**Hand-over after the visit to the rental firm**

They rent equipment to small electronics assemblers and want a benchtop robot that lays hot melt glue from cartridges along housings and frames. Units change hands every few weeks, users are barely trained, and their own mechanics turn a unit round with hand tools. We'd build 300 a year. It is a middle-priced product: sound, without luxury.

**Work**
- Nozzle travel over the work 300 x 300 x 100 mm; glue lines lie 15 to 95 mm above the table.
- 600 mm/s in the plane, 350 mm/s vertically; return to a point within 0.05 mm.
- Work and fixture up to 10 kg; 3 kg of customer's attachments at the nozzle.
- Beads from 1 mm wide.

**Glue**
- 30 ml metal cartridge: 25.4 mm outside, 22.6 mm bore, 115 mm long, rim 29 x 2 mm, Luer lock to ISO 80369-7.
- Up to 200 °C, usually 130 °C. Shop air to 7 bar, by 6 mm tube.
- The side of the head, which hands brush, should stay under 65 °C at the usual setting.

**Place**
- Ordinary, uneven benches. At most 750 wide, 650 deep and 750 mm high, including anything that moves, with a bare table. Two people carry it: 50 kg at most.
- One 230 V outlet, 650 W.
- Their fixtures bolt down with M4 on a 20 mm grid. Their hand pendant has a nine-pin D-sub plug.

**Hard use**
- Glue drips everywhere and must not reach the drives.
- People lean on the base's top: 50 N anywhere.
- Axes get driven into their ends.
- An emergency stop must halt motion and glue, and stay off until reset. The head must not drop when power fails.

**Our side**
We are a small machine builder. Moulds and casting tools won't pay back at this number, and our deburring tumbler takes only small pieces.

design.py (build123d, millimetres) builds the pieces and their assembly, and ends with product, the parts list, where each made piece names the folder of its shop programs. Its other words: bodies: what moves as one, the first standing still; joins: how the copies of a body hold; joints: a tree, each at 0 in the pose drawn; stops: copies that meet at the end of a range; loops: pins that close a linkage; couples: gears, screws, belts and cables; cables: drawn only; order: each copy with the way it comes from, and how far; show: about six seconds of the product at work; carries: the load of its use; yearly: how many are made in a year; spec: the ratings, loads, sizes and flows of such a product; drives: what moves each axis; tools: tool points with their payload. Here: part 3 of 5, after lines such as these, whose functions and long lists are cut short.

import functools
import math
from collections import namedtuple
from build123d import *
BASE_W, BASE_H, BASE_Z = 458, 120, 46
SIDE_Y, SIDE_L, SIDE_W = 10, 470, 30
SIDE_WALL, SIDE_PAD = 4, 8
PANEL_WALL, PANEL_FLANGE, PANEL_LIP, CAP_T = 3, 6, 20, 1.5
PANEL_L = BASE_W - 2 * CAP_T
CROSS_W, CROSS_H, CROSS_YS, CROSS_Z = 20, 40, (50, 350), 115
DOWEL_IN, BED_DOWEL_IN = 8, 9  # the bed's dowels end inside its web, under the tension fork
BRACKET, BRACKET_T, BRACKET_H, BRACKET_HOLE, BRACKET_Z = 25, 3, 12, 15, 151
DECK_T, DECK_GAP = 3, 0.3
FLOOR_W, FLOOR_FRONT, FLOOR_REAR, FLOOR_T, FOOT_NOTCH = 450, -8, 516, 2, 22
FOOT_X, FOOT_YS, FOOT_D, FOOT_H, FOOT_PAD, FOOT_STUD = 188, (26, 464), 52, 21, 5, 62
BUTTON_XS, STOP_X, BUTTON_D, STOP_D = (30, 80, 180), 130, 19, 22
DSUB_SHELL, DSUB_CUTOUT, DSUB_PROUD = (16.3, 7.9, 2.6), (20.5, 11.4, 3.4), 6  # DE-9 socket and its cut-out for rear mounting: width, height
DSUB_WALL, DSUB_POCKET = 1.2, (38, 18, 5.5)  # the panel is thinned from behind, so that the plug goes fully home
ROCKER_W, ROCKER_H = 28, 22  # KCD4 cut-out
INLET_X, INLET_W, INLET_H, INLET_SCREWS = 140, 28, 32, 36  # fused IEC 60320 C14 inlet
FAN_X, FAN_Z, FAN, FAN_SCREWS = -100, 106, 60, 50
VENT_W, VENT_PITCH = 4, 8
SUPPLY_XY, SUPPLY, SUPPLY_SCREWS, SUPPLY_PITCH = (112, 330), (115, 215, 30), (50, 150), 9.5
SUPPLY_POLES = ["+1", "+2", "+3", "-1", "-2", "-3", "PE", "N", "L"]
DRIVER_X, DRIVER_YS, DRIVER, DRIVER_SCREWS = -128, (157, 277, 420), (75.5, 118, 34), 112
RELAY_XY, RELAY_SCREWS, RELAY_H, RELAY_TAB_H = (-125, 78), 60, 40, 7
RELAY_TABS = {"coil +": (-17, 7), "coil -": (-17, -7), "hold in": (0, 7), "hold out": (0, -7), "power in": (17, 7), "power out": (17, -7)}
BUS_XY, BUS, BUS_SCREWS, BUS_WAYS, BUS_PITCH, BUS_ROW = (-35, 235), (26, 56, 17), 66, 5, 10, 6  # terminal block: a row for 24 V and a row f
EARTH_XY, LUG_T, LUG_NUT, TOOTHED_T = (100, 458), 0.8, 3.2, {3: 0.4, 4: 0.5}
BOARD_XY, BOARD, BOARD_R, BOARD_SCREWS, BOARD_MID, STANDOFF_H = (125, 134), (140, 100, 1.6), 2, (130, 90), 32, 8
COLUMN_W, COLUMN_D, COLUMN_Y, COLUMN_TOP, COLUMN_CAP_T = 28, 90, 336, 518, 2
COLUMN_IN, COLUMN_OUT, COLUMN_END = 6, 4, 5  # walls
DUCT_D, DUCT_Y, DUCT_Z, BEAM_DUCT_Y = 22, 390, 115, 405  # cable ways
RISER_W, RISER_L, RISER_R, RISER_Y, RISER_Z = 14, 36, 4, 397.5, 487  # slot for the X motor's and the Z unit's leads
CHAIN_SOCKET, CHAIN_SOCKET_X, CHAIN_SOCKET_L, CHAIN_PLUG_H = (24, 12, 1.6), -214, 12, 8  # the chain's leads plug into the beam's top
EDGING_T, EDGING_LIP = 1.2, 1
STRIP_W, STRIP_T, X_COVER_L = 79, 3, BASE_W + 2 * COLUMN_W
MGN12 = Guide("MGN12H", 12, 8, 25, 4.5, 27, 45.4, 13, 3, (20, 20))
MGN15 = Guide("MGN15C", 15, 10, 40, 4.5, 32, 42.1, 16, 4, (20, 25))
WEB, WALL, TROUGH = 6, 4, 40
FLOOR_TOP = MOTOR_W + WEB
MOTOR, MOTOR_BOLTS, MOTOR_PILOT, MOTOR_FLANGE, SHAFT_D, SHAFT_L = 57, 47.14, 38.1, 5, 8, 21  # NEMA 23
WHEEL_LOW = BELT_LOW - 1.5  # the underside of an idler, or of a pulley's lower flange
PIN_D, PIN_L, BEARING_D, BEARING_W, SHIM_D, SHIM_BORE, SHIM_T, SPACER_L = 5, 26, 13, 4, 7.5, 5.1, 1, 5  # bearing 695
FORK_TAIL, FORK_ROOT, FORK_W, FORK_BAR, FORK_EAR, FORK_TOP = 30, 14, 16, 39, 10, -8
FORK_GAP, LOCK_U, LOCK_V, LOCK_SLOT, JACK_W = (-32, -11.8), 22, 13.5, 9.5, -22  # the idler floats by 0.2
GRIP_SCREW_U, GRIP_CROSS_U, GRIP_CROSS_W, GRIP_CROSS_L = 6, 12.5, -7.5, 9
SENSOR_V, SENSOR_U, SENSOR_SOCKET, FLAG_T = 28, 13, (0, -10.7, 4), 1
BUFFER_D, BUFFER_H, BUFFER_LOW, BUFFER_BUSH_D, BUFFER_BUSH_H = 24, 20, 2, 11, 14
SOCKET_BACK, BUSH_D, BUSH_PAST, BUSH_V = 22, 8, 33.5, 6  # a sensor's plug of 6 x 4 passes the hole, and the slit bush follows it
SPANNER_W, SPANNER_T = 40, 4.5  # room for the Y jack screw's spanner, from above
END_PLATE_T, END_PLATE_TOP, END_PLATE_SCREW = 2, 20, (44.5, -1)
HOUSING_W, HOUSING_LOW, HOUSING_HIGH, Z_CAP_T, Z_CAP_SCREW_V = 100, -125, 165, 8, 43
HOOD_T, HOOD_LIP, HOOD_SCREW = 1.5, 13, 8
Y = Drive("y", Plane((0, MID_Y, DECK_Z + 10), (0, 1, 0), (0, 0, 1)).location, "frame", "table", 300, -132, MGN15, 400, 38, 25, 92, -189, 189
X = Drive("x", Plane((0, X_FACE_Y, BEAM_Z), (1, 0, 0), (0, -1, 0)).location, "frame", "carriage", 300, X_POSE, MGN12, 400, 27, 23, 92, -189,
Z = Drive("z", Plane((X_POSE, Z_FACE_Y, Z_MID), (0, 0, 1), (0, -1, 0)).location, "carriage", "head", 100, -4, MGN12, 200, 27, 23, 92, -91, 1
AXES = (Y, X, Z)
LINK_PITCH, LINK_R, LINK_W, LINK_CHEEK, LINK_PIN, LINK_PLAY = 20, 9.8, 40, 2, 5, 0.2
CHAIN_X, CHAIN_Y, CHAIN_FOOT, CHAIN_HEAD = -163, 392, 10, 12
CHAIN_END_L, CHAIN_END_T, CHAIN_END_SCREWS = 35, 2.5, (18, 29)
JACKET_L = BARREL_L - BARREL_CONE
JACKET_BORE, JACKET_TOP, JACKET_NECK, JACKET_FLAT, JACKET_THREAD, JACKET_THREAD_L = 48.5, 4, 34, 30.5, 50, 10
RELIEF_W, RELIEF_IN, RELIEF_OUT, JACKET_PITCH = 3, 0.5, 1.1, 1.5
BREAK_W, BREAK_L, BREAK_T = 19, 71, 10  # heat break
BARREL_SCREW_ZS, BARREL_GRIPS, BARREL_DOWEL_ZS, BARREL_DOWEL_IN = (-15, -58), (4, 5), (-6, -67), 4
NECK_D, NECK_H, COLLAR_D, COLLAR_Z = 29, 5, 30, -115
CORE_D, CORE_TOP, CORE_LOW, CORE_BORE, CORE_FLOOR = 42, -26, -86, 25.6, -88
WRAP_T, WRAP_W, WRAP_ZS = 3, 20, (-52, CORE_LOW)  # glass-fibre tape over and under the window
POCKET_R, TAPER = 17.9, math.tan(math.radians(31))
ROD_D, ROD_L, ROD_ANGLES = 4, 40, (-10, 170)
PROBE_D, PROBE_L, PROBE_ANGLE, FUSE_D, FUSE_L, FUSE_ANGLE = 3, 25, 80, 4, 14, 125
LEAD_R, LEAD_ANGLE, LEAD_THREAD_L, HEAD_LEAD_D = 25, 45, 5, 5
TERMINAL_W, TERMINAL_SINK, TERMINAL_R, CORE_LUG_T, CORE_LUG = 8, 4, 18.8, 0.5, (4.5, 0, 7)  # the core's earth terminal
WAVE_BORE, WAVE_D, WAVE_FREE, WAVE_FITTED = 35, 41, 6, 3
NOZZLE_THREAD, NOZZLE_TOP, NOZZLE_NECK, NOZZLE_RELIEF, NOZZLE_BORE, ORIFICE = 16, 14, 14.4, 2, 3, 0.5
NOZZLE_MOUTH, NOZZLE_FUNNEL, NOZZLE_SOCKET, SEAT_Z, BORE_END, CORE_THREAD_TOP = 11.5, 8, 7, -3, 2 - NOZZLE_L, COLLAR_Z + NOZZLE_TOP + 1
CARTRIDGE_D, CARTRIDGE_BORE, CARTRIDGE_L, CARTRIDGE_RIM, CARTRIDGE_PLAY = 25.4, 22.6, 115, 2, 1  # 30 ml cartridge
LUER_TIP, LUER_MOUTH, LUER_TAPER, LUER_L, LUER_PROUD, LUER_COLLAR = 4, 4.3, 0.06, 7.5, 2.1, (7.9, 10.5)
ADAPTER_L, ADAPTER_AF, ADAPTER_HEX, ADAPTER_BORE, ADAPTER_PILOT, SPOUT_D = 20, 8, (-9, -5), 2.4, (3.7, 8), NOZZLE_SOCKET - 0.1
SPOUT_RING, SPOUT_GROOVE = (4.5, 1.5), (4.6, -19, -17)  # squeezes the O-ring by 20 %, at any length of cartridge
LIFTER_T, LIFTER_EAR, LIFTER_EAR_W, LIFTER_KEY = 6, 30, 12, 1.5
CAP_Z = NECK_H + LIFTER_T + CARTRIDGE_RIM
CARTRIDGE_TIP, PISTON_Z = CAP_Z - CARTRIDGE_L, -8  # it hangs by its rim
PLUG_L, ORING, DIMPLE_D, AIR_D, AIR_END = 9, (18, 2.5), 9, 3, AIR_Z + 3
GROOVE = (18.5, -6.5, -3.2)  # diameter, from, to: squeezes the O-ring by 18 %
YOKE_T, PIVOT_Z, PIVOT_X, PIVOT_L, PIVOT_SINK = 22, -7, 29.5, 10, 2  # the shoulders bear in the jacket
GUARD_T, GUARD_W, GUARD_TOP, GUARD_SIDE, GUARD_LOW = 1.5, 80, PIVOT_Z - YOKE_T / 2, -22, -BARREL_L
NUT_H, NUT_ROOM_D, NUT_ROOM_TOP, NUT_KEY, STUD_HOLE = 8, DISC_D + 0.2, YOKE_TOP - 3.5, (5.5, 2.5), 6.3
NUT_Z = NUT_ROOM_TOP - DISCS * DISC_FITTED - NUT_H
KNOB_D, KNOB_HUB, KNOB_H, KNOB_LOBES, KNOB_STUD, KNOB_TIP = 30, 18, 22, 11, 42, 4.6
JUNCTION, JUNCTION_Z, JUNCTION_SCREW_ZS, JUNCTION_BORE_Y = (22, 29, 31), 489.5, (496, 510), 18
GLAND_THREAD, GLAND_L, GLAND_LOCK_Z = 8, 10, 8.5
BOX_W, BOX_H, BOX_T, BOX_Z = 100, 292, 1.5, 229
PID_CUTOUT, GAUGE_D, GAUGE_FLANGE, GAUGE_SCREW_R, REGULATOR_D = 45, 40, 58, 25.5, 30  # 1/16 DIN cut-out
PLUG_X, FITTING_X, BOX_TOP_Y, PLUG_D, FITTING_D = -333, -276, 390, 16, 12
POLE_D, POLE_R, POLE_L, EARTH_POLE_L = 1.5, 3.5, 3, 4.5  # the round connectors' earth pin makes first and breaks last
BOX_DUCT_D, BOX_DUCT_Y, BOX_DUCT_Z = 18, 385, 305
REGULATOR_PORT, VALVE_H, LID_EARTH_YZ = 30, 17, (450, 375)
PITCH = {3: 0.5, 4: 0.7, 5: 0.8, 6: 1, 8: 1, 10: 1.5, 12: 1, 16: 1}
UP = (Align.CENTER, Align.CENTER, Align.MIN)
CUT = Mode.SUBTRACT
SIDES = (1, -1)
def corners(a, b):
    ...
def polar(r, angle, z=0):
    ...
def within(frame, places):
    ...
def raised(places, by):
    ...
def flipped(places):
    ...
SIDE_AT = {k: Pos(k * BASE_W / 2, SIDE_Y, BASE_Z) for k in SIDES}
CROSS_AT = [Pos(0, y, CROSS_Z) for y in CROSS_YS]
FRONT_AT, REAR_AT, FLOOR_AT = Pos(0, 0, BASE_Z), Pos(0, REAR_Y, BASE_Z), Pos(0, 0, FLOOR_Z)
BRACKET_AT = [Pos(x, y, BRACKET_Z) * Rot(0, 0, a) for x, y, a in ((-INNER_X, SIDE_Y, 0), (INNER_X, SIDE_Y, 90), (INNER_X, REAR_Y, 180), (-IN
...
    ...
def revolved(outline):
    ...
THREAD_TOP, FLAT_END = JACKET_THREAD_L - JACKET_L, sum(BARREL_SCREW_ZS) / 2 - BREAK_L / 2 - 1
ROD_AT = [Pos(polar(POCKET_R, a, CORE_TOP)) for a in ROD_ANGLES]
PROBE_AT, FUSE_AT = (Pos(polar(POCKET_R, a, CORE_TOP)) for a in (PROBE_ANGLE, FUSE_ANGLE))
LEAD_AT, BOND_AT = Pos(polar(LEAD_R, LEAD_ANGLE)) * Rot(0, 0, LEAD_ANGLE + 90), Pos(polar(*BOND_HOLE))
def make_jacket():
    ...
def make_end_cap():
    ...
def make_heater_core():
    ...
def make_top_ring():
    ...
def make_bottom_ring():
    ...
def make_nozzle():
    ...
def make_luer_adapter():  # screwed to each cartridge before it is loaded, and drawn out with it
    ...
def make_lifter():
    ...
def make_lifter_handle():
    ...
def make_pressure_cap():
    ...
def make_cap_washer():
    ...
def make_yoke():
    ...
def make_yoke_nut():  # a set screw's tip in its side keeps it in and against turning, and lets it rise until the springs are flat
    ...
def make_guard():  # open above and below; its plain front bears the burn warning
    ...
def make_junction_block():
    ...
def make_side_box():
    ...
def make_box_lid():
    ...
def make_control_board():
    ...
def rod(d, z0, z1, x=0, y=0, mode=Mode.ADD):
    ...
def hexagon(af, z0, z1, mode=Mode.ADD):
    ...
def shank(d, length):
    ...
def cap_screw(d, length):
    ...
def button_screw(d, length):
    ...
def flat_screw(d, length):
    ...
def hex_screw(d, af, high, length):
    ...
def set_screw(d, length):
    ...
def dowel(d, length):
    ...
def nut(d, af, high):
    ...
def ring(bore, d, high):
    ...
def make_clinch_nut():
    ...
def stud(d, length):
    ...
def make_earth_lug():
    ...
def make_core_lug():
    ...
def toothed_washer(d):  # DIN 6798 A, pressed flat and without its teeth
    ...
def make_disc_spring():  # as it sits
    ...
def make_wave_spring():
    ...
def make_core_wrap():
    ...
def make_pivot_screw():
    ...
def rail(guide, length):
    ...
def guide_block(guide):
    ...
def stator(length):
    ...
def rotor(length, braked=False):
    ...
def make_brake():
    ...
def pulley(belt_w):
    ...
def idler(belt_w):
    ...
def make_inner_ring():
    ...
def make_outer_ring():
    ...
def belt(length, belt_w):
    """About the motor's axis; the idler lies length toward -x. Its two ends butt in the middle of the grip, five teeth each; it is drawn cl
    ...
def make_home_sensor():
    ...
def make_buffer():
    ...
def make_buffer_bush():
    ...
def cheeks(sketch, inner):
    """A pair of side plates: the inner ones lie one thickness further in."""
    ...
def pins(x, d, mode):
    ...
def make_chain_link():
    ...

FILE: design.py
def chain_end(height, inner):
    with BuildSketch(mode=Mode.PRIVATE) as plate:
        Polygon((-CHAIN_END_L, -height), (-11, -height), (-9, -LINK_R), (0, -LINK_R), (0, LINK_R), (-4, LINK_R), (-CHAIN_END_L, 2), align=None)
        Circle(LINK_R)
    with BuildPart() as p:
        cheeks(plate.sketch, inner)
        half = LINK_W / 2 - LINK_CHEEK - inner * LINK_PLAY
        block(-CHAIN_END_L, -11, -half, half, -height, CHAIN_END_T - height)
        block(-14, -11, -half, half, -height, -3.2)
        for y in (-10, 0, 10):
            block(-14, -11, y - 3, y + 3, CHAIN_END_T - height, -5.5, CUT)
        pins(0, LINK_PIN + 2 * LINK_PLAY * (not inner), Mode.ADD if inner else CUT)
        cleared([Pos(-x, 0, -height) for x in CHAIN_END_SCREWS], 3, CHAIN_END_T)
    return p.part


def make_chain_foot():
    return chain_end(CHAIN_FOOT, False)


def make_chain_head():
    return chain_end(CHAIN_HEAD, True)

def make_chain_socket():  # its wings spring out under the beam's wall
    w, h, r = CHAIN_SOCKET
    x = w / 2 - 0.1
    with BuildPart() as p:
        extrude(rounded(w + 3, h + 3, 1), 1.5)
        extrude(rounded(w - 0.2, h - 0.2, r), -CHAIN_SOCKET_L)
        with BuildSketch(Plane.XZ):
            for k in SIDES:
                Polygon(*[(k * u, z) for u, z in ((x - 1, -WALL - 0.05), (x - 1, -10), (x, -10), (x + 0.6, -WALL - 0.05))][::k], align=None)
        extrude(amount=3, both=True)
        for k in SIDES:
            block(k * (x - 2.2), k * (x - 1), -3.5, 3.5, -11, -0.5, CUT)
        add(make_chain_plug(), mode=CUT)
    return p.part


def make_chain_plug():
    with BuildPart() as p:
        block(-8, 8, -3.5, 3.5, -6, 1.5)
        block(-1, 1, 3.5, 4.7, -6, 1.5)  # its key
        block(-10, 10, -6, 6, 1.5, CHAIN_PLUG_H)
    return p.part


# ================================================================ Bought parts of the base
def make_foot():
    r = FOOT_D / 2
    with BuildPart() as p:
        with BuildSketch(Plane.XZ) as s:
            Polygon((0, FOOT_PAD), (r, FOOT_PAD), (r, FOOT_H - 3), (10, FOOT_H), (5, FOOT_H), (5, FOOT_STUD - 1), (4, FOOT_STUD), (0, FOOT_STUD), align=None)
            fillet(near(s, [(r, FOOT_H - 3)]), 2.5)
        revolve(axis=Axis.Z)
    return p.part


def make_foot_pad():
    with BuildPart() as p:
        revolved([(0, 0), (FOOT_D / 2 - 1.5, 0), (FOOT_D / 2 + 0.5, FOOT_PAD - 1), (FOOT_D / 2 + 0.5, FOOT_PAD), (0, FOOT_PAD)])
    return p.part


def make_button():
    with BuildPart() as p:
        revolved([(0, -38), (7, -38), (7, -22), (BUTTON_D / 2, -22), (BUTTON_D / 2, 0), (11, 0), (11, 0.6), (9, 2), (7, 2), (7, -4), (0, -4)])
    return p.part


def make_button_cap():
    with BuildPart() as p:
        rod(13.9, -4, 1.8)
    return p.part


def make_stop_body():
    with BuildPart() as p:
        rod(STOP_D, -14, 0)
        rod(26, 0, 8)
    return p.part


def make_stop_contacts():
    with BuildPart() as p:
        block(-18, 18, -13, 13, -48, -14)
    return p.part


def make_stop_collar():
    with BuildPart() as p:
        with BuildSketch(Plane.XZ):
            with BuildLine():
                Polyline((16.5, 19), (15.3, 19), (15.3, 4), (13, 4), (13, 0), (19.5, 0))
                ThreePointArc((19.5, 0), (18.8, 10), (16.5, 19))
            make_face()
        revolve(axis=Axis.Z)
        block(-4, 4, 15.5, 20, 2, 22)
    return p.part


def make_stop_knob():
    with BuildPart() as p:
        with BuildSketch(Plane.XZ):
            with BuildLine():
                Polyline((0, 23), (0, 8), (15, 8), (15, 18))
                ThreePointArc((15, 18), (9, 21.6), (0, 23))
            make_face()
        revolve(axis=Axis.Z)
    return p.part


@functools.cache
def rocker_case(panel):
    """Its wings spring out behind a panel of that thickness."""
    w, h = ROCKER_W / 2 - 0.1, ROCKER_H / 2 - 0.1
    with BuildPart() as p:
        extrude(rounded(31, 25.5, 1), 2.5)
        extrude(rounded(2 * w, 2 * h, 1.6), -20)
        with BuildSketch(Plane.XZ):
            for k in SIDES:
                Polygon(*[(k * x, z) for x, z in ((w - 1, -panel - 0.05), (w - 1, -12), (w, -12), (w + 0.6, -panel - 0.05))][::k], align=None)
        extrude(amount=4, both=True)
        for k in SIDES:
            block(k * (w - 2.2), k * (w - 1), -4.5, 4.5, -14, -0.5, CUT)
        for x, y in corners(10, 11):
            block(x - 0.4, x + 0.4, y - 3.15, y + 3.15, -28, -20)
        block(-10.5, 10.5, -8.5, 8.5, -2, 2.5, CUT)
    return p.part


def make_rocker():
    with BuildPart() as p:
        with BuildSketch(Plane.XZ):
            with BuildLine():
                Polyline((-10.4, 7), (-10.4, -2), (10.4, -2), (10.4, 3))
                ThreePointArc((10.4, 3), (0, 3.8), (-10.4, 7))
            make_face()
        extrude(amount=8.4, both=True)
    return p.part


DSUB_AT, DSUB_INSERT = Pos(0, 0, -DSUB_WALL), [size - wall for size, wall in zip(DSUB_SHELL, (1, 1, 0.5))]


def make_pendant_socket():
    with BuildPart() as p:
        extrude(DSUB_AT * rounded(31, 12.5, 1), -1)
        extrude(DSUB_AT * dsub(*DSUB_SHELL), DSUB_PROUD)
        extrude(DSUB_AT * dsub(*DSUB_SHELL), -8)
        extrude(DSUB_AT * dsub(*DSUB_INSERT), DSUB_PROUD, mode=CUT)
        for at in PENDANT_HOLES:
            rod(5, -DSUB_WALL - 4, -DSUB_WALL, at.position.X)
        tapped(within(DSUB_AT, PENDANT_HOLES), 3, 4)
    return p.part


def make_pendant_insert():
    with BuildPart() as p:
        extrude(DSUB_AT * dsub(*DSUB_INSERT), DSUB_PROUD)
        drilled([DSUB_AT * Pos((i - (n - 1) / 2) * 2.77, y, DSUB_PROUD) for n, y in ((5, 1.42), (4, -1.42)) for i in range(n)], 1.3, 5)
    return p.part


def make_jack_post():
    with BuildPart() as p:
        revolved([*shank(3, 6), (1.5, 0), (0, 0)])
        hexagon(4.75, 0, DSUB_PROUD - DSUB_WALL)
        rod(2.4, 1, DSUB_PROUD, mode=CUT)
    return p.part


def make_inlet():
    with BuildPart() as p:
        extrude(rounded(45, 36, 3), 3)
        extrude(rounded(INLET_W - 0.4, INLET_H - 0.4, 2.5), -55)
        window([Pos(0, -5, 3)], 24, 16.5, 2, 17)
        for x, y in ((-7, -3), (7, -3), (0, -7)):
            block(x - 1, x + 1, y - 2, y + 2, -14, 1)
        block(-11, 11, 6.5, 14, 3, 4.5)
        cleared(INLET_HOLES, 3, 3)
    return p.part


def make_fan():
    with BuildPart() as p:
        extrude(rounded(FAN, FAN, 4), -15)
        rod(FAN - 3, -15, 0, mode=CUT)
        rod(26, -15, -2)
        for i in range(7):
            with Locations(Rot(0, 0, 360 * i / 7) * Pos(19.5, 0, -7) * Rot(35, 0, 0)):
                Box(15, 13, 1)
        block(-FAN / 2, FAN / 2, -1.5, 1.5, -15, -13)
        tapped(FAN_HOLES, 4, 15)
    return p.part


def make_supply():
    w, d, h = SUPPLY
    with BuildPart() as p:
        Box(w, d, h, align=UP)
        block(-w / 2 + 2, w / 2 - 2, -d / 2, 17 - d / 2, 18, h, CUT)
        with Locations((0, 7 - d / 2, 18)), GridLocations(SUPPLY_PITCH, 0, len(SUPPLY_POLES) + 1, 1):
            Box(1, 14, 3, align=UP)
        window([Pos(x * VENT_PITCH, 50, h) for x in range(-3, 4)], VENT_W, 55, VENT_W / 2, 2)
        tapped(SUPPLY_HOLES, 4, 5)
    return p.part


def make_driver():
    w, d, h = DRIVER
    with BuildPart() as p:
        Box(w, d, 3, align=UP)
        block(-w / 2, w / 2 - 10, 8 - d / 2, d / 2 - 8, 3, h)
        for y0, y1 in ((-44, -6), (5, 42)):
            block(w / 2 - 10, w / 2, y0, y1, 3, 20)
        for i in range(5):
            block(-30 + 11 * i, -24 + 11 * i, -d / 2, d / 2, h - 4, h, CUT)
        cleared(DRIVER_HOLES, 3, 3)
    return p.part


def make_relay():
    with BuildPart() as p:
        extrude(rounded(RELAY_SCREWS + 8, 33, 3), 3)
        Box(50.5, 33, RELAY_H, align=UP)
        with Locations(*[(*tab, RELAY_H) for tab in RELAY_TABS.values()]):
            Box(6.3, 0.8, RELAY_TAB_H, align=UP)
        cleared(RELAY_HOLES, 3, 3)
    return p.part


def make_terminal_block():
    with BuildPart() as p:
        extrude(rounded(BUS[0], BUS_SCREWS + 8, 3), 3)
        Box(*BUS, align=UP)
        with Locations((0, 0, BUS[2])), GridLocations(2 * BUS_ROW, BUS_PITCH, 2, BUS_WAYS):
            Hole(2.5, 3)
        cleared(BUS_HOLES, 3, 3)
    return p.part


# ================================================================ Bought parts of the side box and the head
PID_FACE, PID_L, PID_ROWS, PID_KEYS = 8, 92, (12.5, -0.5), -13.5


def make_pid_case():
    with BuildPart() as p:
        extrude(rounded(48, 48, 1.5), PID_FACE)
        chamfer(p.edges().group_by(Axis.Z)[-1], 1)
        extrude(rounded(PID_CUTOUT - 0.3, PID_CUTOUT - 0.3, 0.6), -PID_L)
        window([Pos(0, y, PID_FACE) for y in PID_ROWS], 29, 10, 0.5, 1)
        window([Pos(0, PID_KEYS, PID_FACE)], 43, 8, 0.5, 1)
    return p.part


def make_pid_display():
    with BuildPart() as p:
        extrude(rounded(29, 10, 0.5), 0.8)
    return p.part


def make_pid_keys():
    with BuildPart() as p:
        extrude(rounded(43, 8, 0.5), 0.8)
        for i in range(4):
            extrude(Pos(10 * i - 15, 0, 0) * rounded(7, 5.5, 1), 1.6)
    return p.part


def make_pid_clip():
    with BuildPart() as p:
        extrude(rounded(52, 52, 2), -10)
        extrude(rounded(PID_CUTOUT - 0.3, PID_CUTOUT - 0.3, 0.6), -10, mode=CUT)
    return p.part


def make_gauge():
    with BuildPart() as p:
        with BuildSketch(Plane.XZ) as s:
            Polygon((0, -36), (5, -36), (5, -24), (GAUGE_D / 2, -24), (GAUGE_D / 2, 0), (GAUGE_FLANGE / 2, 0), (GAUGE_FLANGE / 2, 2), (22, 2), (22, 7.2),
                    (19.2, 7.2), (19.2, 6.7), (20, 6.7), (20, 5.5), (19.2, 5.5), (19.2, 2.5), (20, 2.5), (20, 1), (0.75, 1), (0.75, -4), (0, -4), align=None)
            fillet(near(s, [(22, 7.2), (GAUGE_FLANGE / 2, 2)]), 0.6)
        revolve(axis=Axis.Z)
        cleared(GAUGE_HOLES, 3, 2)
    return p.part


def make_gauge_dial():
    with BuildPart() as p:
        rod(40, 1, 2.5)
        Hole(1)
        with BuildSketch(Plane.XY.offset(2.5)):
            for i in range(21):
                with Locations(Rot(0, 0, 225 - 13.5 * i) * Pos(18.5, 0)):
                    Rectangle(2 if i % 2 else 3.5, 0.5, align=(Align.MAX, Align.CENTER))
        extrude(amount=-0.3, mode=CUT)
    return p.part


def make_gauge_needle():
    with BuildPart() as p:
        rod(4, 2.8, 4.2)
        rod(1.5, -4, 2.8)
        with BuildSketch(Plane.XY.offset(3.4).rotated((0, 0, 222))):
            Polygon((-9, -1.6), (16, -0.4), (16, 0.4), (-9, 1.6), align=None)
        extrude(amount=0.5)
    return p.part


def make_gauge_glass():
    with BuildPart() as p:
        rod(40, 5.5, 6.7)
    return p.part


def make_regulator():  # behind the panel
    with BuildPart() as p:
        rod(REGULATOR_D, -BOX_T, 10)
        rod(38, -24, -BOX_T)
        block(-20, 20, -20, 20, -52, -24)
        block(-REGULATOR_PORT - 6, REGULATOR_PORT + 6, -6, 6, -44, -32)
        for x, d in ((-REGULATOR_PORT, 12), (REGULATOR_PORT, 12), (0, 9)):
            rod(d, -58, -44, x)
    return p.part


def make_regulator_nut():
    with BuildPart() as p:
        rod(36, 0, 7)
        with PolarLocations(18.6, 12):
            Cylinder(1.2, 14, mode=CUT)
        Hole(REGULATOR_D / 2)
    return p.part


def make_regulator_knob():
    with BuildPart() as p:
        rod(28, 10, 33)
        fillet(p.edges().group_by(Axis.Z)[-1], 2)
        with Locations((0, 0, 17)), PolarLocations(14.3, 18):
            Cylinder(1, 18, align=UP, mode=CUT)
    return p.part


def make_ssr():
    with BuildPart() as p:
        extrude(rounded(45, 58, 2), 24.5)
        window(raised(SSR_HOLES, 24.5), 9, 14, 4.5, 20)
        cleared(SSR_HOLES, 3, 4.5)
    return p.part


def make_valve():
    with BuildPart() as p:
        block(-24, 24, -16, 16, 0, VALVE_H)
        block(-56, -24, -11, 11, 1, 23)
        with Locations(Pos(0, 0, 9.5) * Rot(90, 0, 0)):
            Cylinder(6, 56)
        cleared(VALVE_HOLES, 3, VALVE_H)
    return p.part


def collet(mouth, mode):
    rod(8, mouth - 3, mouth + 1, mode=mode)
    rod(9, mouth - 3, mouth - 2, mode=mode)


def make_bulkhead():
    with BuildPart() as p:
        rod(FITTING_D, -20, 0)
        hexagon(14, 0, 5)
        rod(11, 5, 7)
        collet(7, CUT)
        Hole(3.05)
    return p.part


def make_cap_fitting():
    with BuildPart() as p:
        revolved([*shank(5, 4), (2.5, 0), (4.8, 0), (4.8, 1.5), (0, 1.5)])
        hexagon(10, 1.5, 7)
        rod(10, 7, 14)
        rod(6.1, 3, 14, mode=CUT)
        collet(14, CUT)
        Hole(1.2)
    return p.part


def make_release_ring():
    with BuildPart() as p:
        collet(0, Mode.ADD)
        rod(12, 1, 3)
        Hole(3.05)
    return p.part


def poles(z, sense, mode):
    """Four pins and the longer earth pin, from z up or down; or their contacts' holes."""
    for i, length in enumerate([EARTH_POLE_L] + 4 * [POLE_L]):
        rod(POLE_D, z, z + sense * length, *polar(POLE_R, 90 + 72 * i)[:2], mode=mode)


def round_socket(female):
    with BuildPart() as p:
        rod(PLUG_D, -10, 0)
        rod(19, 0, 2)
        rod(15, 2, 7)
        rod(12, -14, -10)
        if female:
            poles(7, -1, CUT)
        else:
            rod(12.4, 1, 7, mode=CUT)
            poles(1, 1, Mode.ADD)
    return p.part


def round_plug(female):
    with BuildPart() as p:
        revolved([(7.5, 2.5), (9, 2.5), (9, 9), (6.8, 10), (6.8, 22), (5, 24), (5, 30), (3.1, 30), (3.1, 20), (0, 20), (0, 7), (7.5, 7)])
        for k in SIDES:
            with Locations(Pos(k * 5.2, 0, 27) * Rot(90, 0, 0)):
                Cylinder(2, 8)
        if female:
            rod(12.2, 1, 7)
            poles(1, 1, CUT)
        else:
            poles(7, -1, Mode.ADD)
    return p.part


def gland(thread_l):
    with BuildPart() as p:
        rod(GLAND_THREAD, -thread_l, 0)
        hexagon(11, 0, 3)
        rod(9, 3, 4)
        hexagon(11, 4, 9)
        Hole(HEAD_LEAD_D / 2)
    return p.part


@functools.cache
def grommet(hole, bore, wall, lip):
    r = hole / 2
    with BuildPart() as p:
        revolved([(bore / 2, 1.5), (r + lip, 1.5), (r + lip, 0), (r, 0), (r, -wall), (r + lip, -wall), (r + lip, -wall - 1.5), (bore / 2, -wall - 1.5)])
    return p.part


@functools.cache
def edging(w, h, r, wall):
    """Channel strip round an opening in a wall that lies under z = 0."""
    with BuildPart() as p:
        extrude(rounded(w, h, r), -wall)
        for z in (0, -wall - EDGING_T):
            extrude(Pos(0, 0, z) * rounded(w + 2 * EDGING_LIP, h + 2 * EDGING_LIP, r + EDGING_LIP), EDGING_T)
        extrude(rounded(w - 2 * EDGING_T, h - 2 * EDGING_T, r - EDGING_T), 2 * wall, both=True, mode=CUT)
    return p.part


def duct_edging(wall):
    return grommet(DUCT_D, DUCT_D - 2 * EDGING_T, wall, EDGING_LIP)


@functools.cache
def cable_tie(rows):
    """Drawn tight round rows of two leads."""
    w, h = 2 * LEADS_D - 0.2, rows * LEADS_D - 0.2
    with BuildPart() as p:
        extrude(rounded(w + 2, h + 2, LEADS_D / 2 + 0.9), 1.25, both=True)
        block(-w / 2 - 4.5, -w / 2, -2.2, 2.2, -2.2, 2.2)
        extrude(rounded(w, h, LEADS_D / 2 - 0.1), 3, both=True, mode=CUT)
    return p.part


def make_knob():
    with BuildPart() as p:
        top = KNOB_STUD + KNOB_H
        with BuildSketch(Plane.XY.offset(top - KNOB_LOBES)) as s:
            Circle(KNOB_D / 2)
            with PolarLocations(KNOB_D / 2 + 2.2, 7, 13):
                Circle(4.5, mode=CUT)
            fillet(s.vertices(), 1.5)
        extrude(amount=KNOB_LOBES)
        fillet(p.edges().group_by(Axis.Z)[-1], 1.2)
        rod(KNOB_HUB, KNOB_STUD, top - KNOB_LOBES)
        rod(6, KNOB_STUD, KNOB_STUD + 10, mode=CUT)
    return p.part


def make_knob_stud():
    with BuildPart() as p:
        revolved([(0, 0), (KNOB_TIP / 2, 0), (3, 3 - KNOB_TIP / 2), (3, KNOB_STUD + 10), (0, KNOB_STUD + 10)])
    return p.part


def make_cartridge():
    r, bore, tip, outlet, cone = CARTRIDGE_D / 2, CARTRIDGE_BORE / 2, LUER_TIP / 2, ADAPTER_BORE / 2, CORE_FLOOR + CARTRIDGE_PLAY
    thread, collar, mouth, root = LUER_COLLAR[0] / 2, LUER_COLLAR[1] / 2, CARTRIDGE_TIP + LUER_PROUD, LUER_PROUD + LUER_L
    luer = [(collar, cone - (r - collar) * TAPER), (collar, mouth), (thread, mouth), (thread, mouth + LUER_L), (tip + LUER_TAPER * root / 2, mouth + LUER_L), (tip, CARTRIDGE_TIP), (outlet, CARTRIDGE_TIP)]
    with BuildPart() as p:
        revolved([(bore + 0.6, CAP_Z), (NECK_D / 2, CAP_Z), (NECK_D / 2, CAP_Z - CARTRIDGE_RIM), (r, CAP_Z - CARTRIDGE_RIM), (r, cone), *luer,
                  (outlet, cone + 0.8 - (bore - outlet) * TAPER), (bore, cone + 0.8), (bore, CAP_Z - 1.5)])
    return p.part


def make_piston():
    bore = CARTRIDGE_BORE / 2
    with BuildPart() as p:
        revolved([(0, -16), (bore, -10), (bore, 0), (bore - 1, 0), (bore - 1, -9.4), (0, -14.8)])
    return p.part


def o_ring(bore, cord):
    with BuildPart() as p:
        Torus((bore + cord) / 2, cord / 2)
    return p.part


@functools.cache
def capsule(d, length):
    with BuildPart() as p:
        rod(d, -length, 0)
        chamfer(p.edges().group_by(Axis.Z)[0], 0.3)
    return p.part


# ================================================================ Screws: piece, body, and where each head bears
# Set screws, and the screws of rails, blocks, motors and belt grips, get thread locker; the pivot screws a grade for 200 C.
def screws(piece, body, places, grip):
    return piece, body, raised(places, grip)


def axis_screws(a):
    fixed, carriage = a.frame, CARRIAGE_AT[a.name]
    return {
        f"{a.name} rails": screws("Cap screw M3x10", a.on, within(fixed, rail_screws(a)), a.guide.rail_h - a.guide.head),
        f"{a.name} buffers": screws("Cap screw M6x20", a.on, within(fixed, buffers_of(a)), BUFFER_BUSH_H),
        f"{a.name} sensor": screws("Button screw M3x8", a.on, within(fixed * sensor_of(a), SENSOR_HOLES), 2.5),
        f"{a.name} motor": screws("Cap screw M4x12", a.on, within(fixed * motor_of(a), MOTOR_HOLES), MOTOR_FLANGE),
        f"{a.name} lock": screws("Cap screw M4x16", a.on, within(fixed * idler_of(a), LOCK_HOLES), FORK_EAR),
        f"{a.name} pulley": ("Set screw M4x4", f"{a.name} rotor", [fixed * Pos(a.motor_u, 0, 0) * p * Pos(0, 0, -flat) for p, flat in zip(set_screws(), (0.5, 0))]),
        f"{a.name} blocks": screws("Cap screw M3x8", a.moves, within(carriage, block_screws(a)), 5),
        f"{a.name} grip": screws("Cap screw M4x12", a.moves, within(carriage, GRIP_HOLES), 5.5),
        f"{a.name} grip plate": screws("Cap screw M3x12", a.moves, within(carriage, GRIP_CROSS), GRIP_CROSS_L),
        f"{a.name} flag": screws("Button screw M3x8", a.moves, within(carriage * flag_of(a), FLAG_HOLES), FLAG_T)}


SCREWS = {
    **{f"cross {k}": screws("Cap screw M6x16", "frame", CROSS_SCREWS[k], SIDE_WALL) for k in SIDES},
    "brackets": screws("Cap screw M4x10", "frame", BRACKET_SIDE[1] + BRACKET_SIDE[-1], BRACKET_T),
    "front panel": screws("Cap screw M4x10", "frame", BRACKET_FRONT, BRACKET_T),
    "rear panel": screws("Cap screw M4x10", "frame", BRACKET_REAR, BRACKET_T),
    "panel caps": screws("Button screw M3x8", "frame", FRONT_CAP_SCREWS + REAR_CAP_SCREWS, CAP_T),
    "inlet": screws("Button screw M3x6", "frame", within(INLET, INLET_HOLES), 3),
    "fan": screws("Button screw M4x12", "frame", within(FAN_AT, FAN_HOLES), 0),
    "floor": screws("Button screw M4x8", "frame", FLOOR_SCREWS, FLOOR_T),
    "supply": screws("Button screw M4x6", "frame", within(SUPPLY_AT, SUPPLY_HOLES), FLOOR_T),
    "board": screws("Button screw M3x6", "frame", within(BOARD_AT, BOARD_HOLES), BOARD[2]),
    "bed": screws("Cap screw M5x50", "frame", BED_SCREWS, CROSS_H),
    "decks": screws("Flat screw M3x8", "frame", DECK_SCREWS, DECK_T),
    **axis_screws(Y), **axis_screws(X), **axis_screws(Z),
    "y ends": screws("Cap screw M4x25", "frame", [at * h for at in Y_END_AT for h in END_BLOCK_HOLES], 19),
    "y jack": screws("Hex screw M4x25", "frame", within(Y_END_AT[0], JACK_HOLE), -SPANNER_T),
    "y end plates": screws("Button screw M4x8", "frame", [at * h for at in Y_END_AT for h in END_PLATE_HOLES], END_PLATE_T),
    "y cover": screws("Button screw M3x8", "frame", [at * h for at in Y_END_AT for h in Y_COVER_HOLES], END_PLATE_T),
    "table": screws("Cap screw M4x12", "table", within(CARRIAGE_AT["y"], TABLE_SCREWS), 5.5),
    **{f"column {k}": screws("Cap screw M6x16", "frame", COLUMN_BOLTS[k], COLUMN_IN) for k in SIDES},
    **{f"beam {k}": screws("Cap screw M6x20", "frame", BEAM_SCREWS[k], COLUMN_IN) for k in SIDES},
    "x jack": screws("Hex screw M4x30", "frame", within(X.frame * Pos(-BASE_W / 2, 0, 0), JACK_HOLE), COLUMN_IN),
    "column caps": screws("Button screw M3x8", "frame", COLUMN_CAP_SCREWS[1] + COLUMN_CAP_SCREWS[-1], COLUMN_CAP_T),
    "x cover": screws("Button screw M4x8", "frame", within(X_COVER_AT, X_COVER_HOLES), STRIP_T),
    "x hood": screws("Button screw M3x6", "frame", X_HOOD_SCREWS, HOOD_T),
    "z housing": screws("Cap screw M4x12", "carriage", within(CARRIAGE_AT["x"], HOUSING_SCREWS), WEB),
    "z caps": screws("Button screw M3x16", "carriage", within(Z_TOP_AT, Z_CAP_HOLES) + within(Z_LOW_AT, Z_CAP_HOLES), Z_CAP_T),
    "z jack": screws("Cap screw M4x20", "carriage", within(Z_LOW_AT, JACK_HOLE), 3.5 - Z_CAP_T),
    "z cover": screws("Button screw M3x8", "carriage", within(Z_COVER_AT, Z_COVER_HOLES), STRIP_T),
    "z hood": screws("Button screw M3x6", "carriage", Z_HOOD_SCREWS, HOOD_T),
    "chain foot": screws("Button screw M3x6", "frame", CHAIN_FOOT_SCREWS, CHAIN_END_T),
    "chain head": screws("Button screw M3x6", "carriage", CHAIN_HEAD_SCREWS, CHAIN_END_T),
    "head plate": screws("Cap screw M4x12", "head", within(CARRIAGE_AT["z"], HEAD_SCREWS), 5.5),
    "barrel top": screws("Cap screw M5x20", "head", within(BARREL_AT, BARREL_SCREWS[:1]), BREAK_T + BARREL_GRIPS[0]),
    "barrel low": screws("Cap screw M5x30", "head", within(BARREL_AT, BARREL_SCREWS[1:]), BREAK_T + BARREL_GRIPS[1]),
    "yoke stop": screws("Cap screw M4x35", "head", YOKE_STOP, JACKET_FLAT + BREAK_T - YOKE_T / 2 - 4),
    "nut key": screws("Set screw M3x5", "yoke", within(BARREL_AT, NUT_KEY_SCREW), 0),
    "guard": screws("Button screw M4x6", "head", within(BARREL_AT, GUARD_SCREWS), GUARD_T),
    "lifter handle": screws("Button screw M3x16", "head", within(BARREL_AT, LIFTER_SCREWS), LIFTER_T + LIFTER_KEY),
    "junction": screws("Cap screw M3x25", "head", JUNCTION_SCREWS, JUNCTION[0] - 3.5 + TOOTHED_T[3]),
    "gland lock": screws("Set screw M3x6", "head", within(JUNCTION_AT, GLAND_LOCK), -1),
    "core earth": screws("Button screw M3x6", "head", within(BARREL_AT, CORE_EARTH), CORE_LUG_T + TOOTHED_T[3]),
    "jacket earth": screws("Button screw M4x6", "head", within(BARREL_AT, JACKET_EARTH), LUG_T + TOOTHED_T[4]),
    "junction earth": screws("Button screw M4x6", "head", within(JUNCTION_AT, JUNCTION_EARTH), LUG_T + TOOTHED_T[4]),
    "box": screws("Button screw M4x6", "frame", BOX_SCREWS, BOX_T),
    "gauge": screws("Button screw M3x6", "frame", within(GAUGE, GAUGE_HOLES), 2),
    "ssr": screws("Button screw M3x8", "frame", within(SSR_AT, SSR_HOLES), 4.5),
    "valve": screws("Cap screw M3x20", "frame", within(VALVE_AT, VALVE_HOLES), VALVE_H),
    "lid": screws("Button screw M3x6", "frame", within(LID_AT, LID_HOLES), BOX_T)}


def placed(piece):
    return [p for name, _, places in SCREWS.values() if name == piece for p in places]


FOOT_AT = [Pos(p.position.X, p.position.Y, 0) for k in SIDES for p in FEET[k]]
IDLER_AT = {a.name: a.frame * idler_of(a) for a in AXES}
BEARING_AT = [IDLER_AT[a.name] * Pos(0, 0, w) for a in AXES for w in (WHEEL_LOW, wheel_top(a.belt_w) - BEARING_W)]
SHIM_AT = [IDLER_AT[a.name] * Pos(0, 0, w) for a in AXES for w in (FORK_GAP[0], WHEEL_LOW + 2 * (BEARING_W + SPACER_L))]
# Two spacers lie between an idler's inner rings; the narrow Z idler has one there, and one beside it
SPACER_AT = [IDLER_AT[a.name] * Pos(0, 0, WHEEL_LOW + w) for a in AXES for w in (BEARING_W, 2 * BEARING_W + SPACER_L if a is Z else BEARING_W + SPACER_L)]
STATOR_AT = {a.name: a.frame * motor_of(a) * Rot(0, 0, a.socket) for a in AXES}
STUD_AT = [EARTH_AT, BOX_EARTH, LID_EARTH]
# The incoming earth lies lowest on its stud, under a nut of its own
LUG_AT = [at * Pos(0, 0, level * (LUG_T + LUG_NUT)) * Rot(0, 0, turn) for at, level, turn in ((EARTH_AT, 0, 0), (EARTH_AT, 1, 180), (BOX_EARTH, 0, 90), (BOX_EARTH, 1, 0), (LID_EARTH, 0, 180))]
JACKET_LUG_AT, JUNCTION_LUG_AT = BARREL_AT * JACKET_EARTH[0] * Rot(0, 0, 10), JUNCTION_AT * JUNCTION_EARTH[0] * Rot(0, 0, -90)
CORE_LUG_AT = BARREL_AT * CORE_EARTH[0]

# Each frame dowel with the piece that it is pressed into
FRAME_DOWELS = {
    "bed": (BED_DOWELS, ["Cross beam-1", "Cross beam-2"]),
    **{f"cross {k}": (CROSS_DOWELS[k], ["Cross beam-1", "Cross beam-2"]) for k in SIDES},
    **{f"column {k}": (COLUMN_DOWELS[k], 2 * [f"Base side {side}-1"]) for k, side in zip(SIDES, ("right", "left"))},
    **{f"beam {k}": (BEAM_DOWELS[k], 2 * ["Beam-1"]) for k in SIDES}}

if __name__ == "__main__":
    assembly = Compound(children=[
        SIDE_AT[1] * make_base_side_right(),  # Base side right-1
        SIDE_AT[-1] * make_base_side_left(),  # Base side left-1
        *[at * make_cross_beam() for at in CROSS_AT],  # Cross beam
        *[at * make_corner_bracket() for at in BRACKET_AT],  # Corner bracket
        FRONT_AT * make_front_panel(),  # Front panel-1
        REAR_AT * make_rear_panel(),  # Rear panel-1
        *[FRONT_AT * Plane.YZ.offset(x).location * make_front_cap() for x in (PANEL_L / 2, -BASE_W / 2)],  # Front cap
        *[REAR_AT * Plane.YZ.offset(x).location * make_rear_cap() for x in (PANEL_L / 2, -BASE_W / 2)],  # Rear cap
        FLOOR_AT * make_floor(),  # Floor-1
        *[at * make_deck() for at in DECK_AT],  # Deck
        *[at * make_foot() for at in FOOT_AT],  # Foot
        *[at * make_foot_pad() for at in FOOT_AT],  # Foot pad
        *[at * Pos(0, 0, FOOT_H) * nut(10, 16, 8.4) for at in FOOT_AT],  # Foot nut
        *[at * Pos(0, 0, BASE_Z - 5) * nut(10, 16, 5) for at in FOOT_AT],  # Lock nut
        *[at * make_button() for at in BUTTONS],  # Button
        *[at * make_button_cap() for at in BUTTONS],  # Button cap
        *[at * Pos(0, 0, -PANEL_WALL - 3) * nut(BUTTON_D, 22, 3) for at in BUTTONS],  # Button nut
        STOP * make_stop_body(),  # Stop button-1
        STOP * make_stop_collar(),  # Stop collar-1
        STOP * make_stop_knob(),  # Stop knob-1
        STOP * Pos(0, 0, -PANEL_WALL - 5) * ring(STOP_D, 28, 5),  # Stop nut-1
        STOP * make_stop_contacts(),  # Stop contacts-1
        MAINS_SWITCH * rocker_case(PANEL_WALL),  # Mains switch-1
        HEAT_SWITCH * rocker_case(BOX_T),  # Heater switch-1
        *[at * make_rocker() for at in (MAINS_SWITCH, HEAT_SWITCH)],  # Rocker
        PENDANT * make_pendant_socket(),  # Pendant socket-1
        PENDANT * make_pendant_insert(),  # Pendant insert-1
        *[PENDANT * at * make_jack_post() for at in PENDANT_HOLES],  # Jack post
        INLET * make_inlet(),  # Mains inlet-1
        FAN_AT * Pos(0, 0, -PANEL_WALL) * make_fan(),  # Fan-1
        SUPPLY_AT * make_supply(),  # Power supply-1
        *[at * make_driver() for at in DRIVER_AT],  # Stepper driver
        RELAY_AT * make_relay(),  # Stop relay-1
        BUS_AT * make_terminal_block(),  # Terminal block-1
        BOARD_AT * make_control_board(),  # Control board-1
        *[BOARD_AT * at * ring(3, 4.2, STANDOFF_H) for at in raised(BOARD_HOLES, -STANDOFF_H)],  # Standoff
        *[at * stud(3, 8) for at in raised(TRAY_STUDS, -FLOOR_T)],  # Floor stud
        *[at * nut(3, 5.5, 2.4) for at in raised(TRAY_STUDS, 3)],  # Floor nut
        *[at * Pos(0, 0, -t) * stud(4, 12) for at, t in zip(STUD_AT, (FLOOR_T, BOX_T, BOX_T))],  # Earth stud
        *[at * make_earth_lug() for at in (*LUG_AT, JACKET_LUG_AT, JUNCTION_LUG_AT)],  # Earth lug
        *[at * nut(4, 7, LUG_NUT) for at in raised(LUG_AT, LUG_T)],  # Earth nut
        *[DUCT[k][0] * Pos(0, 0, SIDE_WALL - SIDE_W) * duct_edging(SIDE_WALL) for k in SIDES],  # Side edging
        *[at * duct_edging(COLUMN_IN) for at in (BEAM_DUCT, *flipped(DUCT[1] + DUCT[-1]))],  # Column edging
        COLUMN_RISER * edging(RISER_W, RISER_L, RISER_R, COLUMN_IN),  # Riser edging-1
        CHAIN_SOCKET_AT * make_chain_socket(),  # Chain socket-1
        CHAIN_SOCKET_AT * make_chain_plug(),  # Chain plug-1

        Y.frame * make_y_bed(),  # Y bed-1
        *[at * make_y_end_block() for at in Y_END_AT],  # Y end block
        *[at * make_y_end_plate() for at in Y_END_AT],  # Y end plate
        Y.frame * make_y_cover(),  # Y cover-1
        CARRIAGE_AT["y"] * make_saddle(),  # Saddle-1
        TABLE_AT * make_table(),  # Table-1
        COLUMN_AT[1] * make_column_right(),  # Column right-1
        COLUMN_AT[-1] * make_column_left(),  # Column left-1
        *[at * make_column_cap() for at in COLUMN_CAP_AT],  # Column cap
        X.frame * make_beam(),  # Beam-1
        X_COVER_AT * make_x_cover(),  # X cover-1
        X_HOOD_AT * make_x_motor_cover(),  # X motor cover-1
        *[CARRIAGE_AT[a.name] * make_carriage() for a in (X, Z)],  # Carriage
        Z.frame * make_z_housing(),  # Z housing-1
        Z_TOP_AT * make_z_top_cap(),  # Z top cap-1
        Z_LOW_AT * make_z_bottom_cap(),  # Z bottom cap-1
        Z_COVER_AT * make_z_cover(),  # Z cover-1
        Z_HOOD_AT * make_z_motor_cover(),  # Z motor cover-1

        *[Y.frame * at * rail(MGN15, Y.rail_l) for at in rails_of(Y)],  # Y rail
        *[X.frame * at * rail(MGN12, X.rail_l) for at in rails_of(X)],  # X rail
        *[Z.frame * at * rail(MGN12, Z.rail_l) for at in rails_of(Z)],  # Z rail
        *[CARRIAGE_AT["y"] * at * guide_block(MGN15) for at in blocks_of(Y)],  # Y block
        *[CARRIAGE_AT["x"] * at * guide_block(MGN12) for at in blocks_of(X)],  # X block
        *[CARRIAGE_AT["z"] * at * guide_block(MGN12) for at in blocks_of(Z)],  # Z block
        STATOR_AT["y"] * stator(Y.motor_l),  # Y stator-1
        STATOR_AT["x"] * stator(X.motor_l),  # X stator-1
        STATOR_AT["z"] * stator(Z.motor_l),  # Z stator-1
        Y.frame * motor_of(Y) * rotor(Y.motor_l),  # Y rotor-1
        X.frame * motor_of(X) * rotor(X.motor_l),  # X rotor-1
        Z.frame * motor_of(Z) * rotor(Z.motor_l, True),  # Z rotor-1
        STATOR_AT["z"] * Pos(0, 0, -Z.motor_l) * make_brake(),  # Z brake-1
        *[a.frame * Pos(a.motor_u, 0, 0) * pulley(a.belt_w) for a in (Y, X)],  # Pulley
        Z.frame * Pos(Z.motor_u, 0, 0) * pulley(Z.belt_w),  # Z pulley-1
        *[IDLER_AT[a.name] * idler(a.belt_w) for a in (Y, X)],  # Idler
        IDLER_AT["z"] * idler(Z.belt_w),  # Z idler-1
        *[a.frame * Pos(a.motor_u, 0, 0) * belt(a.motor_u - a.idler_u, a.belt_w) for a in (Y, X)],  # Belt
        Z.frame * Pos(Z.motor_u, 0, 0) * belt(Z.motor_u - Z.idler_u, Z.belt_w),  # Z belt-1
        *[at * make_inner_ring() for at in BEARING_AT],  # Inner ring
        *[at * make_outer_ring() for at in BEARING_AT],  # Outer ring
        *[at * ring(SHIM_BORE, SHIM_D, SHIM_T) for at in SHIM_AT],  # Shim
        *[at * make_idler_spacer() for at in SPACER_AT],  # Idler spacer
        *[at * Pos(0, 0, FLOOR_TOP + 0.5) * dowel(PIN_D, PIN_L) for at in IDLER_AT.values()],  # Idler pin
        *[at * make_tension_fork() for at in IDLER_AT.values()],  # Tension fork
        *[at * make_belt_grip() for at in CARRIAGE_AT.values()],  # Belt grip
        *[at * make_grip_plate() for at in CARRIAGE_AT.values()],  # Grip plate
        *[CARRIAGE_AT[a.name] * flag_of(a) * make_home_flag() for a in AXES],  # Home flag
        *[a.frame * sensor_of(a) * make_home_sensor() for a in AXES],  # Home sensor
        *[a.frame * at * make_buffer() for a in AXES for at in raised(buffers_of(a), BUFFER_LOW)],  # Buffer
        *[a.frame * at * make_buffer_bush() for a in AXES for at in buffers_of(a)],  # Buffer bush
        *[a.frame * bush_of(a) * grommet(BUSH_D, 3.5, WEB, 0.7) for a in AXES],  # Cable bush
        CHAIN_FOOT_AT * make_chain_foot(),  # Chain foot-1
        CHAIN_HEAD_AT * make_chain_head(),  # Chain head-1
        *[at * link for link in [make_chain_link()] for at in LINK_AT],  # Chain link

        HEAD_AT * make_head_plate(),  # Head plate-1
        BREAK_AT * make_heat_break(),  # Heat break-1
        BARREL_AT * make_guard(),  # Guard-1
        BARREL_AT * make_jacket(),  # Jacket-1
        BARREL_AT * make_end_cap(),  # End cap-1
        BARREL_AT * make_heater_core(),  # Heater core-1
        BARREL_AT * make_top_ring(),  # Top ring-1
        BARREL_AT * make_bottom_ring(),  # Bottom ring-1
        BARREL_AT * Pos(0, 0, -JACKET_TOP - WAVE_FITTED) * make_wave_spring(),  # Wave spring-1
        *[BARREL_AT * Pos(0, 0, z) * make_core_wrap() for z in WRAP_ZS],  # Core wrap
        CORE_LUG_AT * make_core_lug(),  # Core lug-1
        *[at * toothed_washer(3) for at in raised([CORE_LUG_AT], CORE_LUG_T) + raised(JUNCTION_SCREWS, JUNCTION[0] - 3.5)],  # Toothed washer M3
        *[at * toothed_washer(4) for at in raised([JACKET_LUG_AT, JUNCTION_LUG_AT], LUG_T)],  # Toothed washer M4
        *[BARREL_AT * at * capsule(ROD_D - 0.04, ROD_L) for at in ROD_AT],  # Heating rod
        BARREL_AT * PROBE_AT * capsule(PROBE_D, PROBE_L),  # Thermocouple-1
        BARREL_AT * FUSE_AT * capsule(FUSE_D, FUSE_L),  # Thermal fuse-1
        BARREL_AT * Pos(0, 0, COLLAR_Z) * make_nozzle(),  # Nozzle-1
        ADAPTER_AT * make_luer_adapter(),  # Luer adapter-1
        ADAPTER_AT * Pos(0, 0, sum(SPOUT_GROOVE[1:]) / 2) * o_ring(*SPOUT_RING),  # Outlet seal-1
        BARREL_AT * LEAD_AT * gland(LEAD_THREAD_L),  # Barrel gland-1
        BARREL_AT * Pos(0, 0, NECK_H) * make_lifter(),  # Lifter-1
        BARREL_AT * Pos(0, 0, NECK_H + LIFTER_T) * make_lifter_handle(),  # Lifter handle-1
        BARREL_AT * make_cartridge(),  # Cartridge-1
        BARREL_AT * Pos(0, 0, PISTON_Z) * make_piston(),  # Piston-1
        CAP_AT * make_pressure_cap(),  # Pressure cap-1
        CAP_AT * make_cap_washer(),  # Cap washer-1
        CAP_AT * Pos(0, 0, sum(GROOVE[1:]) / 2) * o_ring(*ORING),  # O-ring-1
        CAP_FITTING * make_cap_fitting(),  # Cap fitting-1
        CAP_FITTING * Pos(0, 0, 14) * make_release_ring(),  # Cap fitting ring-1
        BARREL_AT * make_yoke(),  # Yoke-1
        BARREL_AT * Pos(0, 0, NUT_Z) * make_yoke_nut(),  # Yoke nut-1
        *[at * make_disc_spring() for at in DISC_AT],  # Disc spring
        YOKE_STOP[0] * nut(4, 7, LUG_NUT),  # Stop screw nut-1
        *[BARREL_AT * at * make_pivot_screw() for at in YOKE_PIVOTS],  # Pivot screw
        KNOB_AT * make_knob_stud(),  # Hand screw-1
        KNOB_AT * make_knob(),  # Star knob-1
        JUNCTION_AT * make_junction_block(),  # Junction block-1
        HEAD_GLAND * gland(GLAND_L),  # Gland-1
        HEAD_SOCKET * round_socket(female=False),  # Round socket-1
        HEAD_SOCKET * round_plug(female=True),  # Round plug-1
        BOX_SOCKET * round_socket(female=True),  # Box socket-1
        BOX_SOCKET * round_plug(female=False),  # Box plug-1
        *[at * cable_tie(1) for at in TIE_AT],  # Cable tie
        COIL_TIE_AT * cable_tie(2),  # Coil tie-1

        BOX_AT * make_side_box(),  # Side box-1
        LID_AT * make_box_lid(),  # Box lid-1
        *[at * make_clinch_nut() for at in flipped(raised(BOX_NUTS, -BOX_T) + raised(CHAIN_HEAD_SCREWS, -HOOD_T))],  # Clinch nut
        BOX_DUCT * grommet(BOX_DUCT_D, 11, BOX_T, 1.8),  # Grommet-1
        BOX_SOCKET * Pos(0, 0, -BOX_T - 3) * nut(PLUG_D, 19, 3),  # Socket nut-1
        PID * make_pid_case(),  # Temperature controller-1
        *[PID * Pos(0, y, PID_FACE - 1) * make_pid_display() for y in PID_ROWS],  # Controller display
        PID * Pos(0, PID_KEYS, PID_FACE - 1) * make_pid_keys(),  # Controller keys-1
        PID * Pos(0, 0, -BOX_T) * make_pid_clip(),  # Controller clip-1
        GAUGE * make_gauge(),  # Gauge-1
        GAUGE * make_gauge_dial(),  # Gauge dial-1
        GAUGE * make_gauge_needle(),  # Gauge needle-1
        GAUGE * make_gauge_glass(),  # Gauge glass-1
        REGULATOR * make_regulator(),  # Regulator-1
        REGULATOR * make_regulator_nut(),  # Regulator nut-1
        REGULATOR * make_regulator_knob(),  # Regulator knob-1
        SSR_AT * make_ssr(),  # Heater relay-1
        VALVE_AT * make_valve(),  # Air valve-1
        *[at * make_bulkhead() for at in (AIR_OUT, AIR_IN)],  # Bulkhead fitting
        *[at * Pos(0, 0, 7) * make_release_ring() for at in (AIR_OUT, AIR_IN)],  # Bulkhead ring
        *[at * Pos(0, 0, -BOX_T - 3) * nut(FITTING_D, 14, 3) for at in (AIR_OUT, AIR_IN)],  # Bulkhead nut

        *[at * dowel(6, 14) for joint, (places, _) in FRAME_DOWELS.items() for at in raised(places, -BED_DOWEL_IN if joint == "bed" else -DOWEL_IN)],  # Dowel 6x14
        *[BARREL_AT * at * dowel(4, 20) for at in raised(BARREL_DOWELS, -BARREL_DOWEL_IN)],  # Dowel 4x20
        *[at * dowel(4, 12) for at in raised(within(CARRIAGE_AT["y"], TABLE_DOWELS) + within(CARRIAGE_AT["x"], EAR_DOWELS) + within(CARRIAGE_AT["z"], EAR_DOWELS), -7)],  # Dowel 4x12
        *[at * button_screw(3, 6) for at in placed("Button screw M3x6")],  # Button screw M3x6
        *[at * button_screw(3, 8) for at in placed("Button screw M3x8")],  # Button screw M3x8
        *[at * button_screw(3, 16) for at in placed("Button screw M3x16")],  # Button screw M3x16
        *[at * button_screw(4, 6) for at in placed("Button screw M4x6")],  # Button screw M4x6
        *[at * button_screw(4, 8) for at in placed("Button screw M4x8")],  # Button screw M4x8
        *[at * button_screw(4, 12) for at in placed("Button screw M4x12")],  # Button screw M4x12
        *[at * cap_screw(3, 8) for at in placed("Cap screw M3x8")],  # Cap screw M3x8
        *[at * cap_screw(3, 10) for at in placed("Cap screw M3x10")],  # Cap screw M3x10
        *[at * cap_screw(3, 12) for at in placed("Cap screw M3x12")],  # Cap screw M3x12
        *[at * cap_screw(3, 20) for at in placed("Cap screw M3x20")],  # Cap screw M3x20
        *[at * cap_screw(3, 25) for at in placed("Cap screw M3x25")],  # Cap screw M3x25
        *[at * cap_screw(4, 10) for at in placed("Cap screw M4x10")],  # Cap screw M4x10
        *[at * cap_screw(4, 12) for at in placed("Cap screw M4x12")],  # Cap screw M4x12
        *[at * cap_screw(4, 16) for at in placed("Cap screw M4x16")],  # Cap screw M4x16
        *[at * cap_screw(4, 20) for at in placed("Cap screw M4x20")],  # Cap screw M4x20
        *[at * cap_screw(4, 25) for at in placed("Cap screw M4x25")],  # Cap screw M4x25
        *[at * cap_screw(4, 35) for at in placed("Cap screw M4x35")],  # Cap screw M4x35
        *[at * cap_screw(5, 20) for at in placed("Cap screw M5x20")],  # Cap screw M5x20
        *[at * cap_screw(5, 30) for at in placed("Cap screw M5x30")],  # Cap screw M5x30
        *[at * cap_screw(5, 50) for at in placed("Cap screw M5x50")],  # Cap screw M5x50
        *[at * cap_screw(6, 16) for at in placed("Cap screw M6x16")],  # Cap screw M6x16
        *[at * cap_screw(6, 20) for at in placed("Cap screw M6x20")],  # Cap screw M6x20
        *[at * flat_screw(3, 8) for at in placed("Flat screw M3x8")],  # Flat screw M3x8
        *[at * hex_screw(4, 7, 2.8, 25) for at in placed("Hex screw M4x25")],  # Hex screw M4x25
        *[at * hex_screw(4, 7, 2.8, 30) for at in placed("Hex screw M4x30")],  # Hex screw M4x30
        *[at * set_screw(3, 5) for at in placed("Set screw M3x5")],  # Set screw M3x5
        *[at * set_screw(3, 6) for at in placed("Set screw M3x6")],  # Set screw M3x6
        *[at * set_screw(4, 4) for at in placed("Set screw M4x4")],  # Set screw M4x4
    ])


# ================================================================ Pieces
def made(material, finish):
    return {"material": material, "finish": finish}


def thread(male, d, pitch, start, end):
    return {"male": male, "d": d, "pitch": pitch, "from": list(start), "to": list(end)}


def along(male, d, pitch, z0, z1):
    return {"threads": [thread(male, d, pitch, (0, 0, z0), (0, 0, z1))]}


def holes(places, d, depth):
    return {"threads": [thread(False, d, PITCH[d], p.position, (p * Pos(0, 0, -depth)).position) for p in places]}


def bought(name, material, finish, grams=None, more=()):
    return {"bought": name, "material": material, "finish": finish, **({"grams": grams} if grams else {}), **dict(more)}


PROFILE, BAR, SHEET = "aluminium 6063-T6", "aluminium 6061-T6", "aluminium 5052-H32"
SILVER, GOLD, WHITE = "#e3e4e7 anodised aluminium", "#e2b56a anodised aluminium", "#e6e7ea paint"
BLACK, RED = "black plastic", "#c8141c plastic"
MADE = {
    **dict.fromkeys(["Base side right", "Base side left", "Front panel", "Rear panel", "Corner bracket", "Column right", "Column left", "Y bed", "Beam", "Z housing", "Y cover", "X cover", "Z cover"], made(PROFILE, SILVER)),
    **dict.fromkeys(["Cross beam", "Y end block", "Saddle", "Carriage", "Table", "Z top cap", "Z bottom cap", "Tension fork", "Belt grip"], made(BAR, SILVER)),
    **dict.fromkeys(["Front cap", "Rear cap", "Column cap", "Deck"], made(SHEET, SILVER)),
    **dict.fromkeys(["Y end plate", "Grip plate", "Home flag"], made("stainless steel 304", "stainless steel")),
    **dict.fromkeys(["Side box", "Box lid", "X motor cover", "Z motor cover"], made("steel DC01", WHITE)),
    **dict.fromkeys(["Head plate", "Yoke", "Junction block", "Lifter", "Pressure cap"], made(BAR, GOLD)),
    **dict.fromkeys(["Top ring", "Bottom ring", "Cap washer", "Lifter handle"], made("PPS-GF40", "#b8a888 plastic")),
    "Guard": made(SHEET, WHITE),
    "Jacket": {**made(BAR, GOLD), **along(False, JACKET_THREAD, JACKET_PITCH, -JACKET_L, THREAD_TOP)},
    "End cap": {**made(BAR, GOLD), **along(True, JACKET_THREAD, JACKET_PITCH, RELIEF_W - JACKET_L, THREAD_TOP - 1)},
    "Heater core": {**made(BAR, GOLD), **along(False, NOZZLE_THREAD, 1, COLLAR_Z, CORE_THREAD_TOP)},
    "Nozzle": {**made("brass C360", "brass"), **along(True, NOZZLE_THREAD, 1, NOZZLE_RELIEF, NOZZLE_TOP)},
    "Luer adapter": made("brass C360", "brass"),
    "Yoke nut": {**made("brass C360", "brass"), **along(False, 6, 1, 0, NUT_H)},
    "Idler spacer": made("brass C360", "brass"),
    "Heat break": made("phenolic laminate", "#8a5a2b plastic"),
    "Floor": made("galvanised steel DX51D", "zinc steel"),
    "Control board": made("FR4", "green plastic")}

GUIDES = {a.name: f"miniature linear guide {a.guide.name}, rail {a.rail_l} long with two blocks" for a in AXES}
MOTORS = {"y": "NEMA 23 stepper motor 57 x 76, 2.0 Nm, 3 A", "x": "NEMA 23 stepper motor 57 x 56, 1.2 Nm, 3 A", "z": "NEMA 23 stepper motor 57 x 56, 1.2 Nm, 3 A, with 24 V spring-applied brake 2 Nm"}
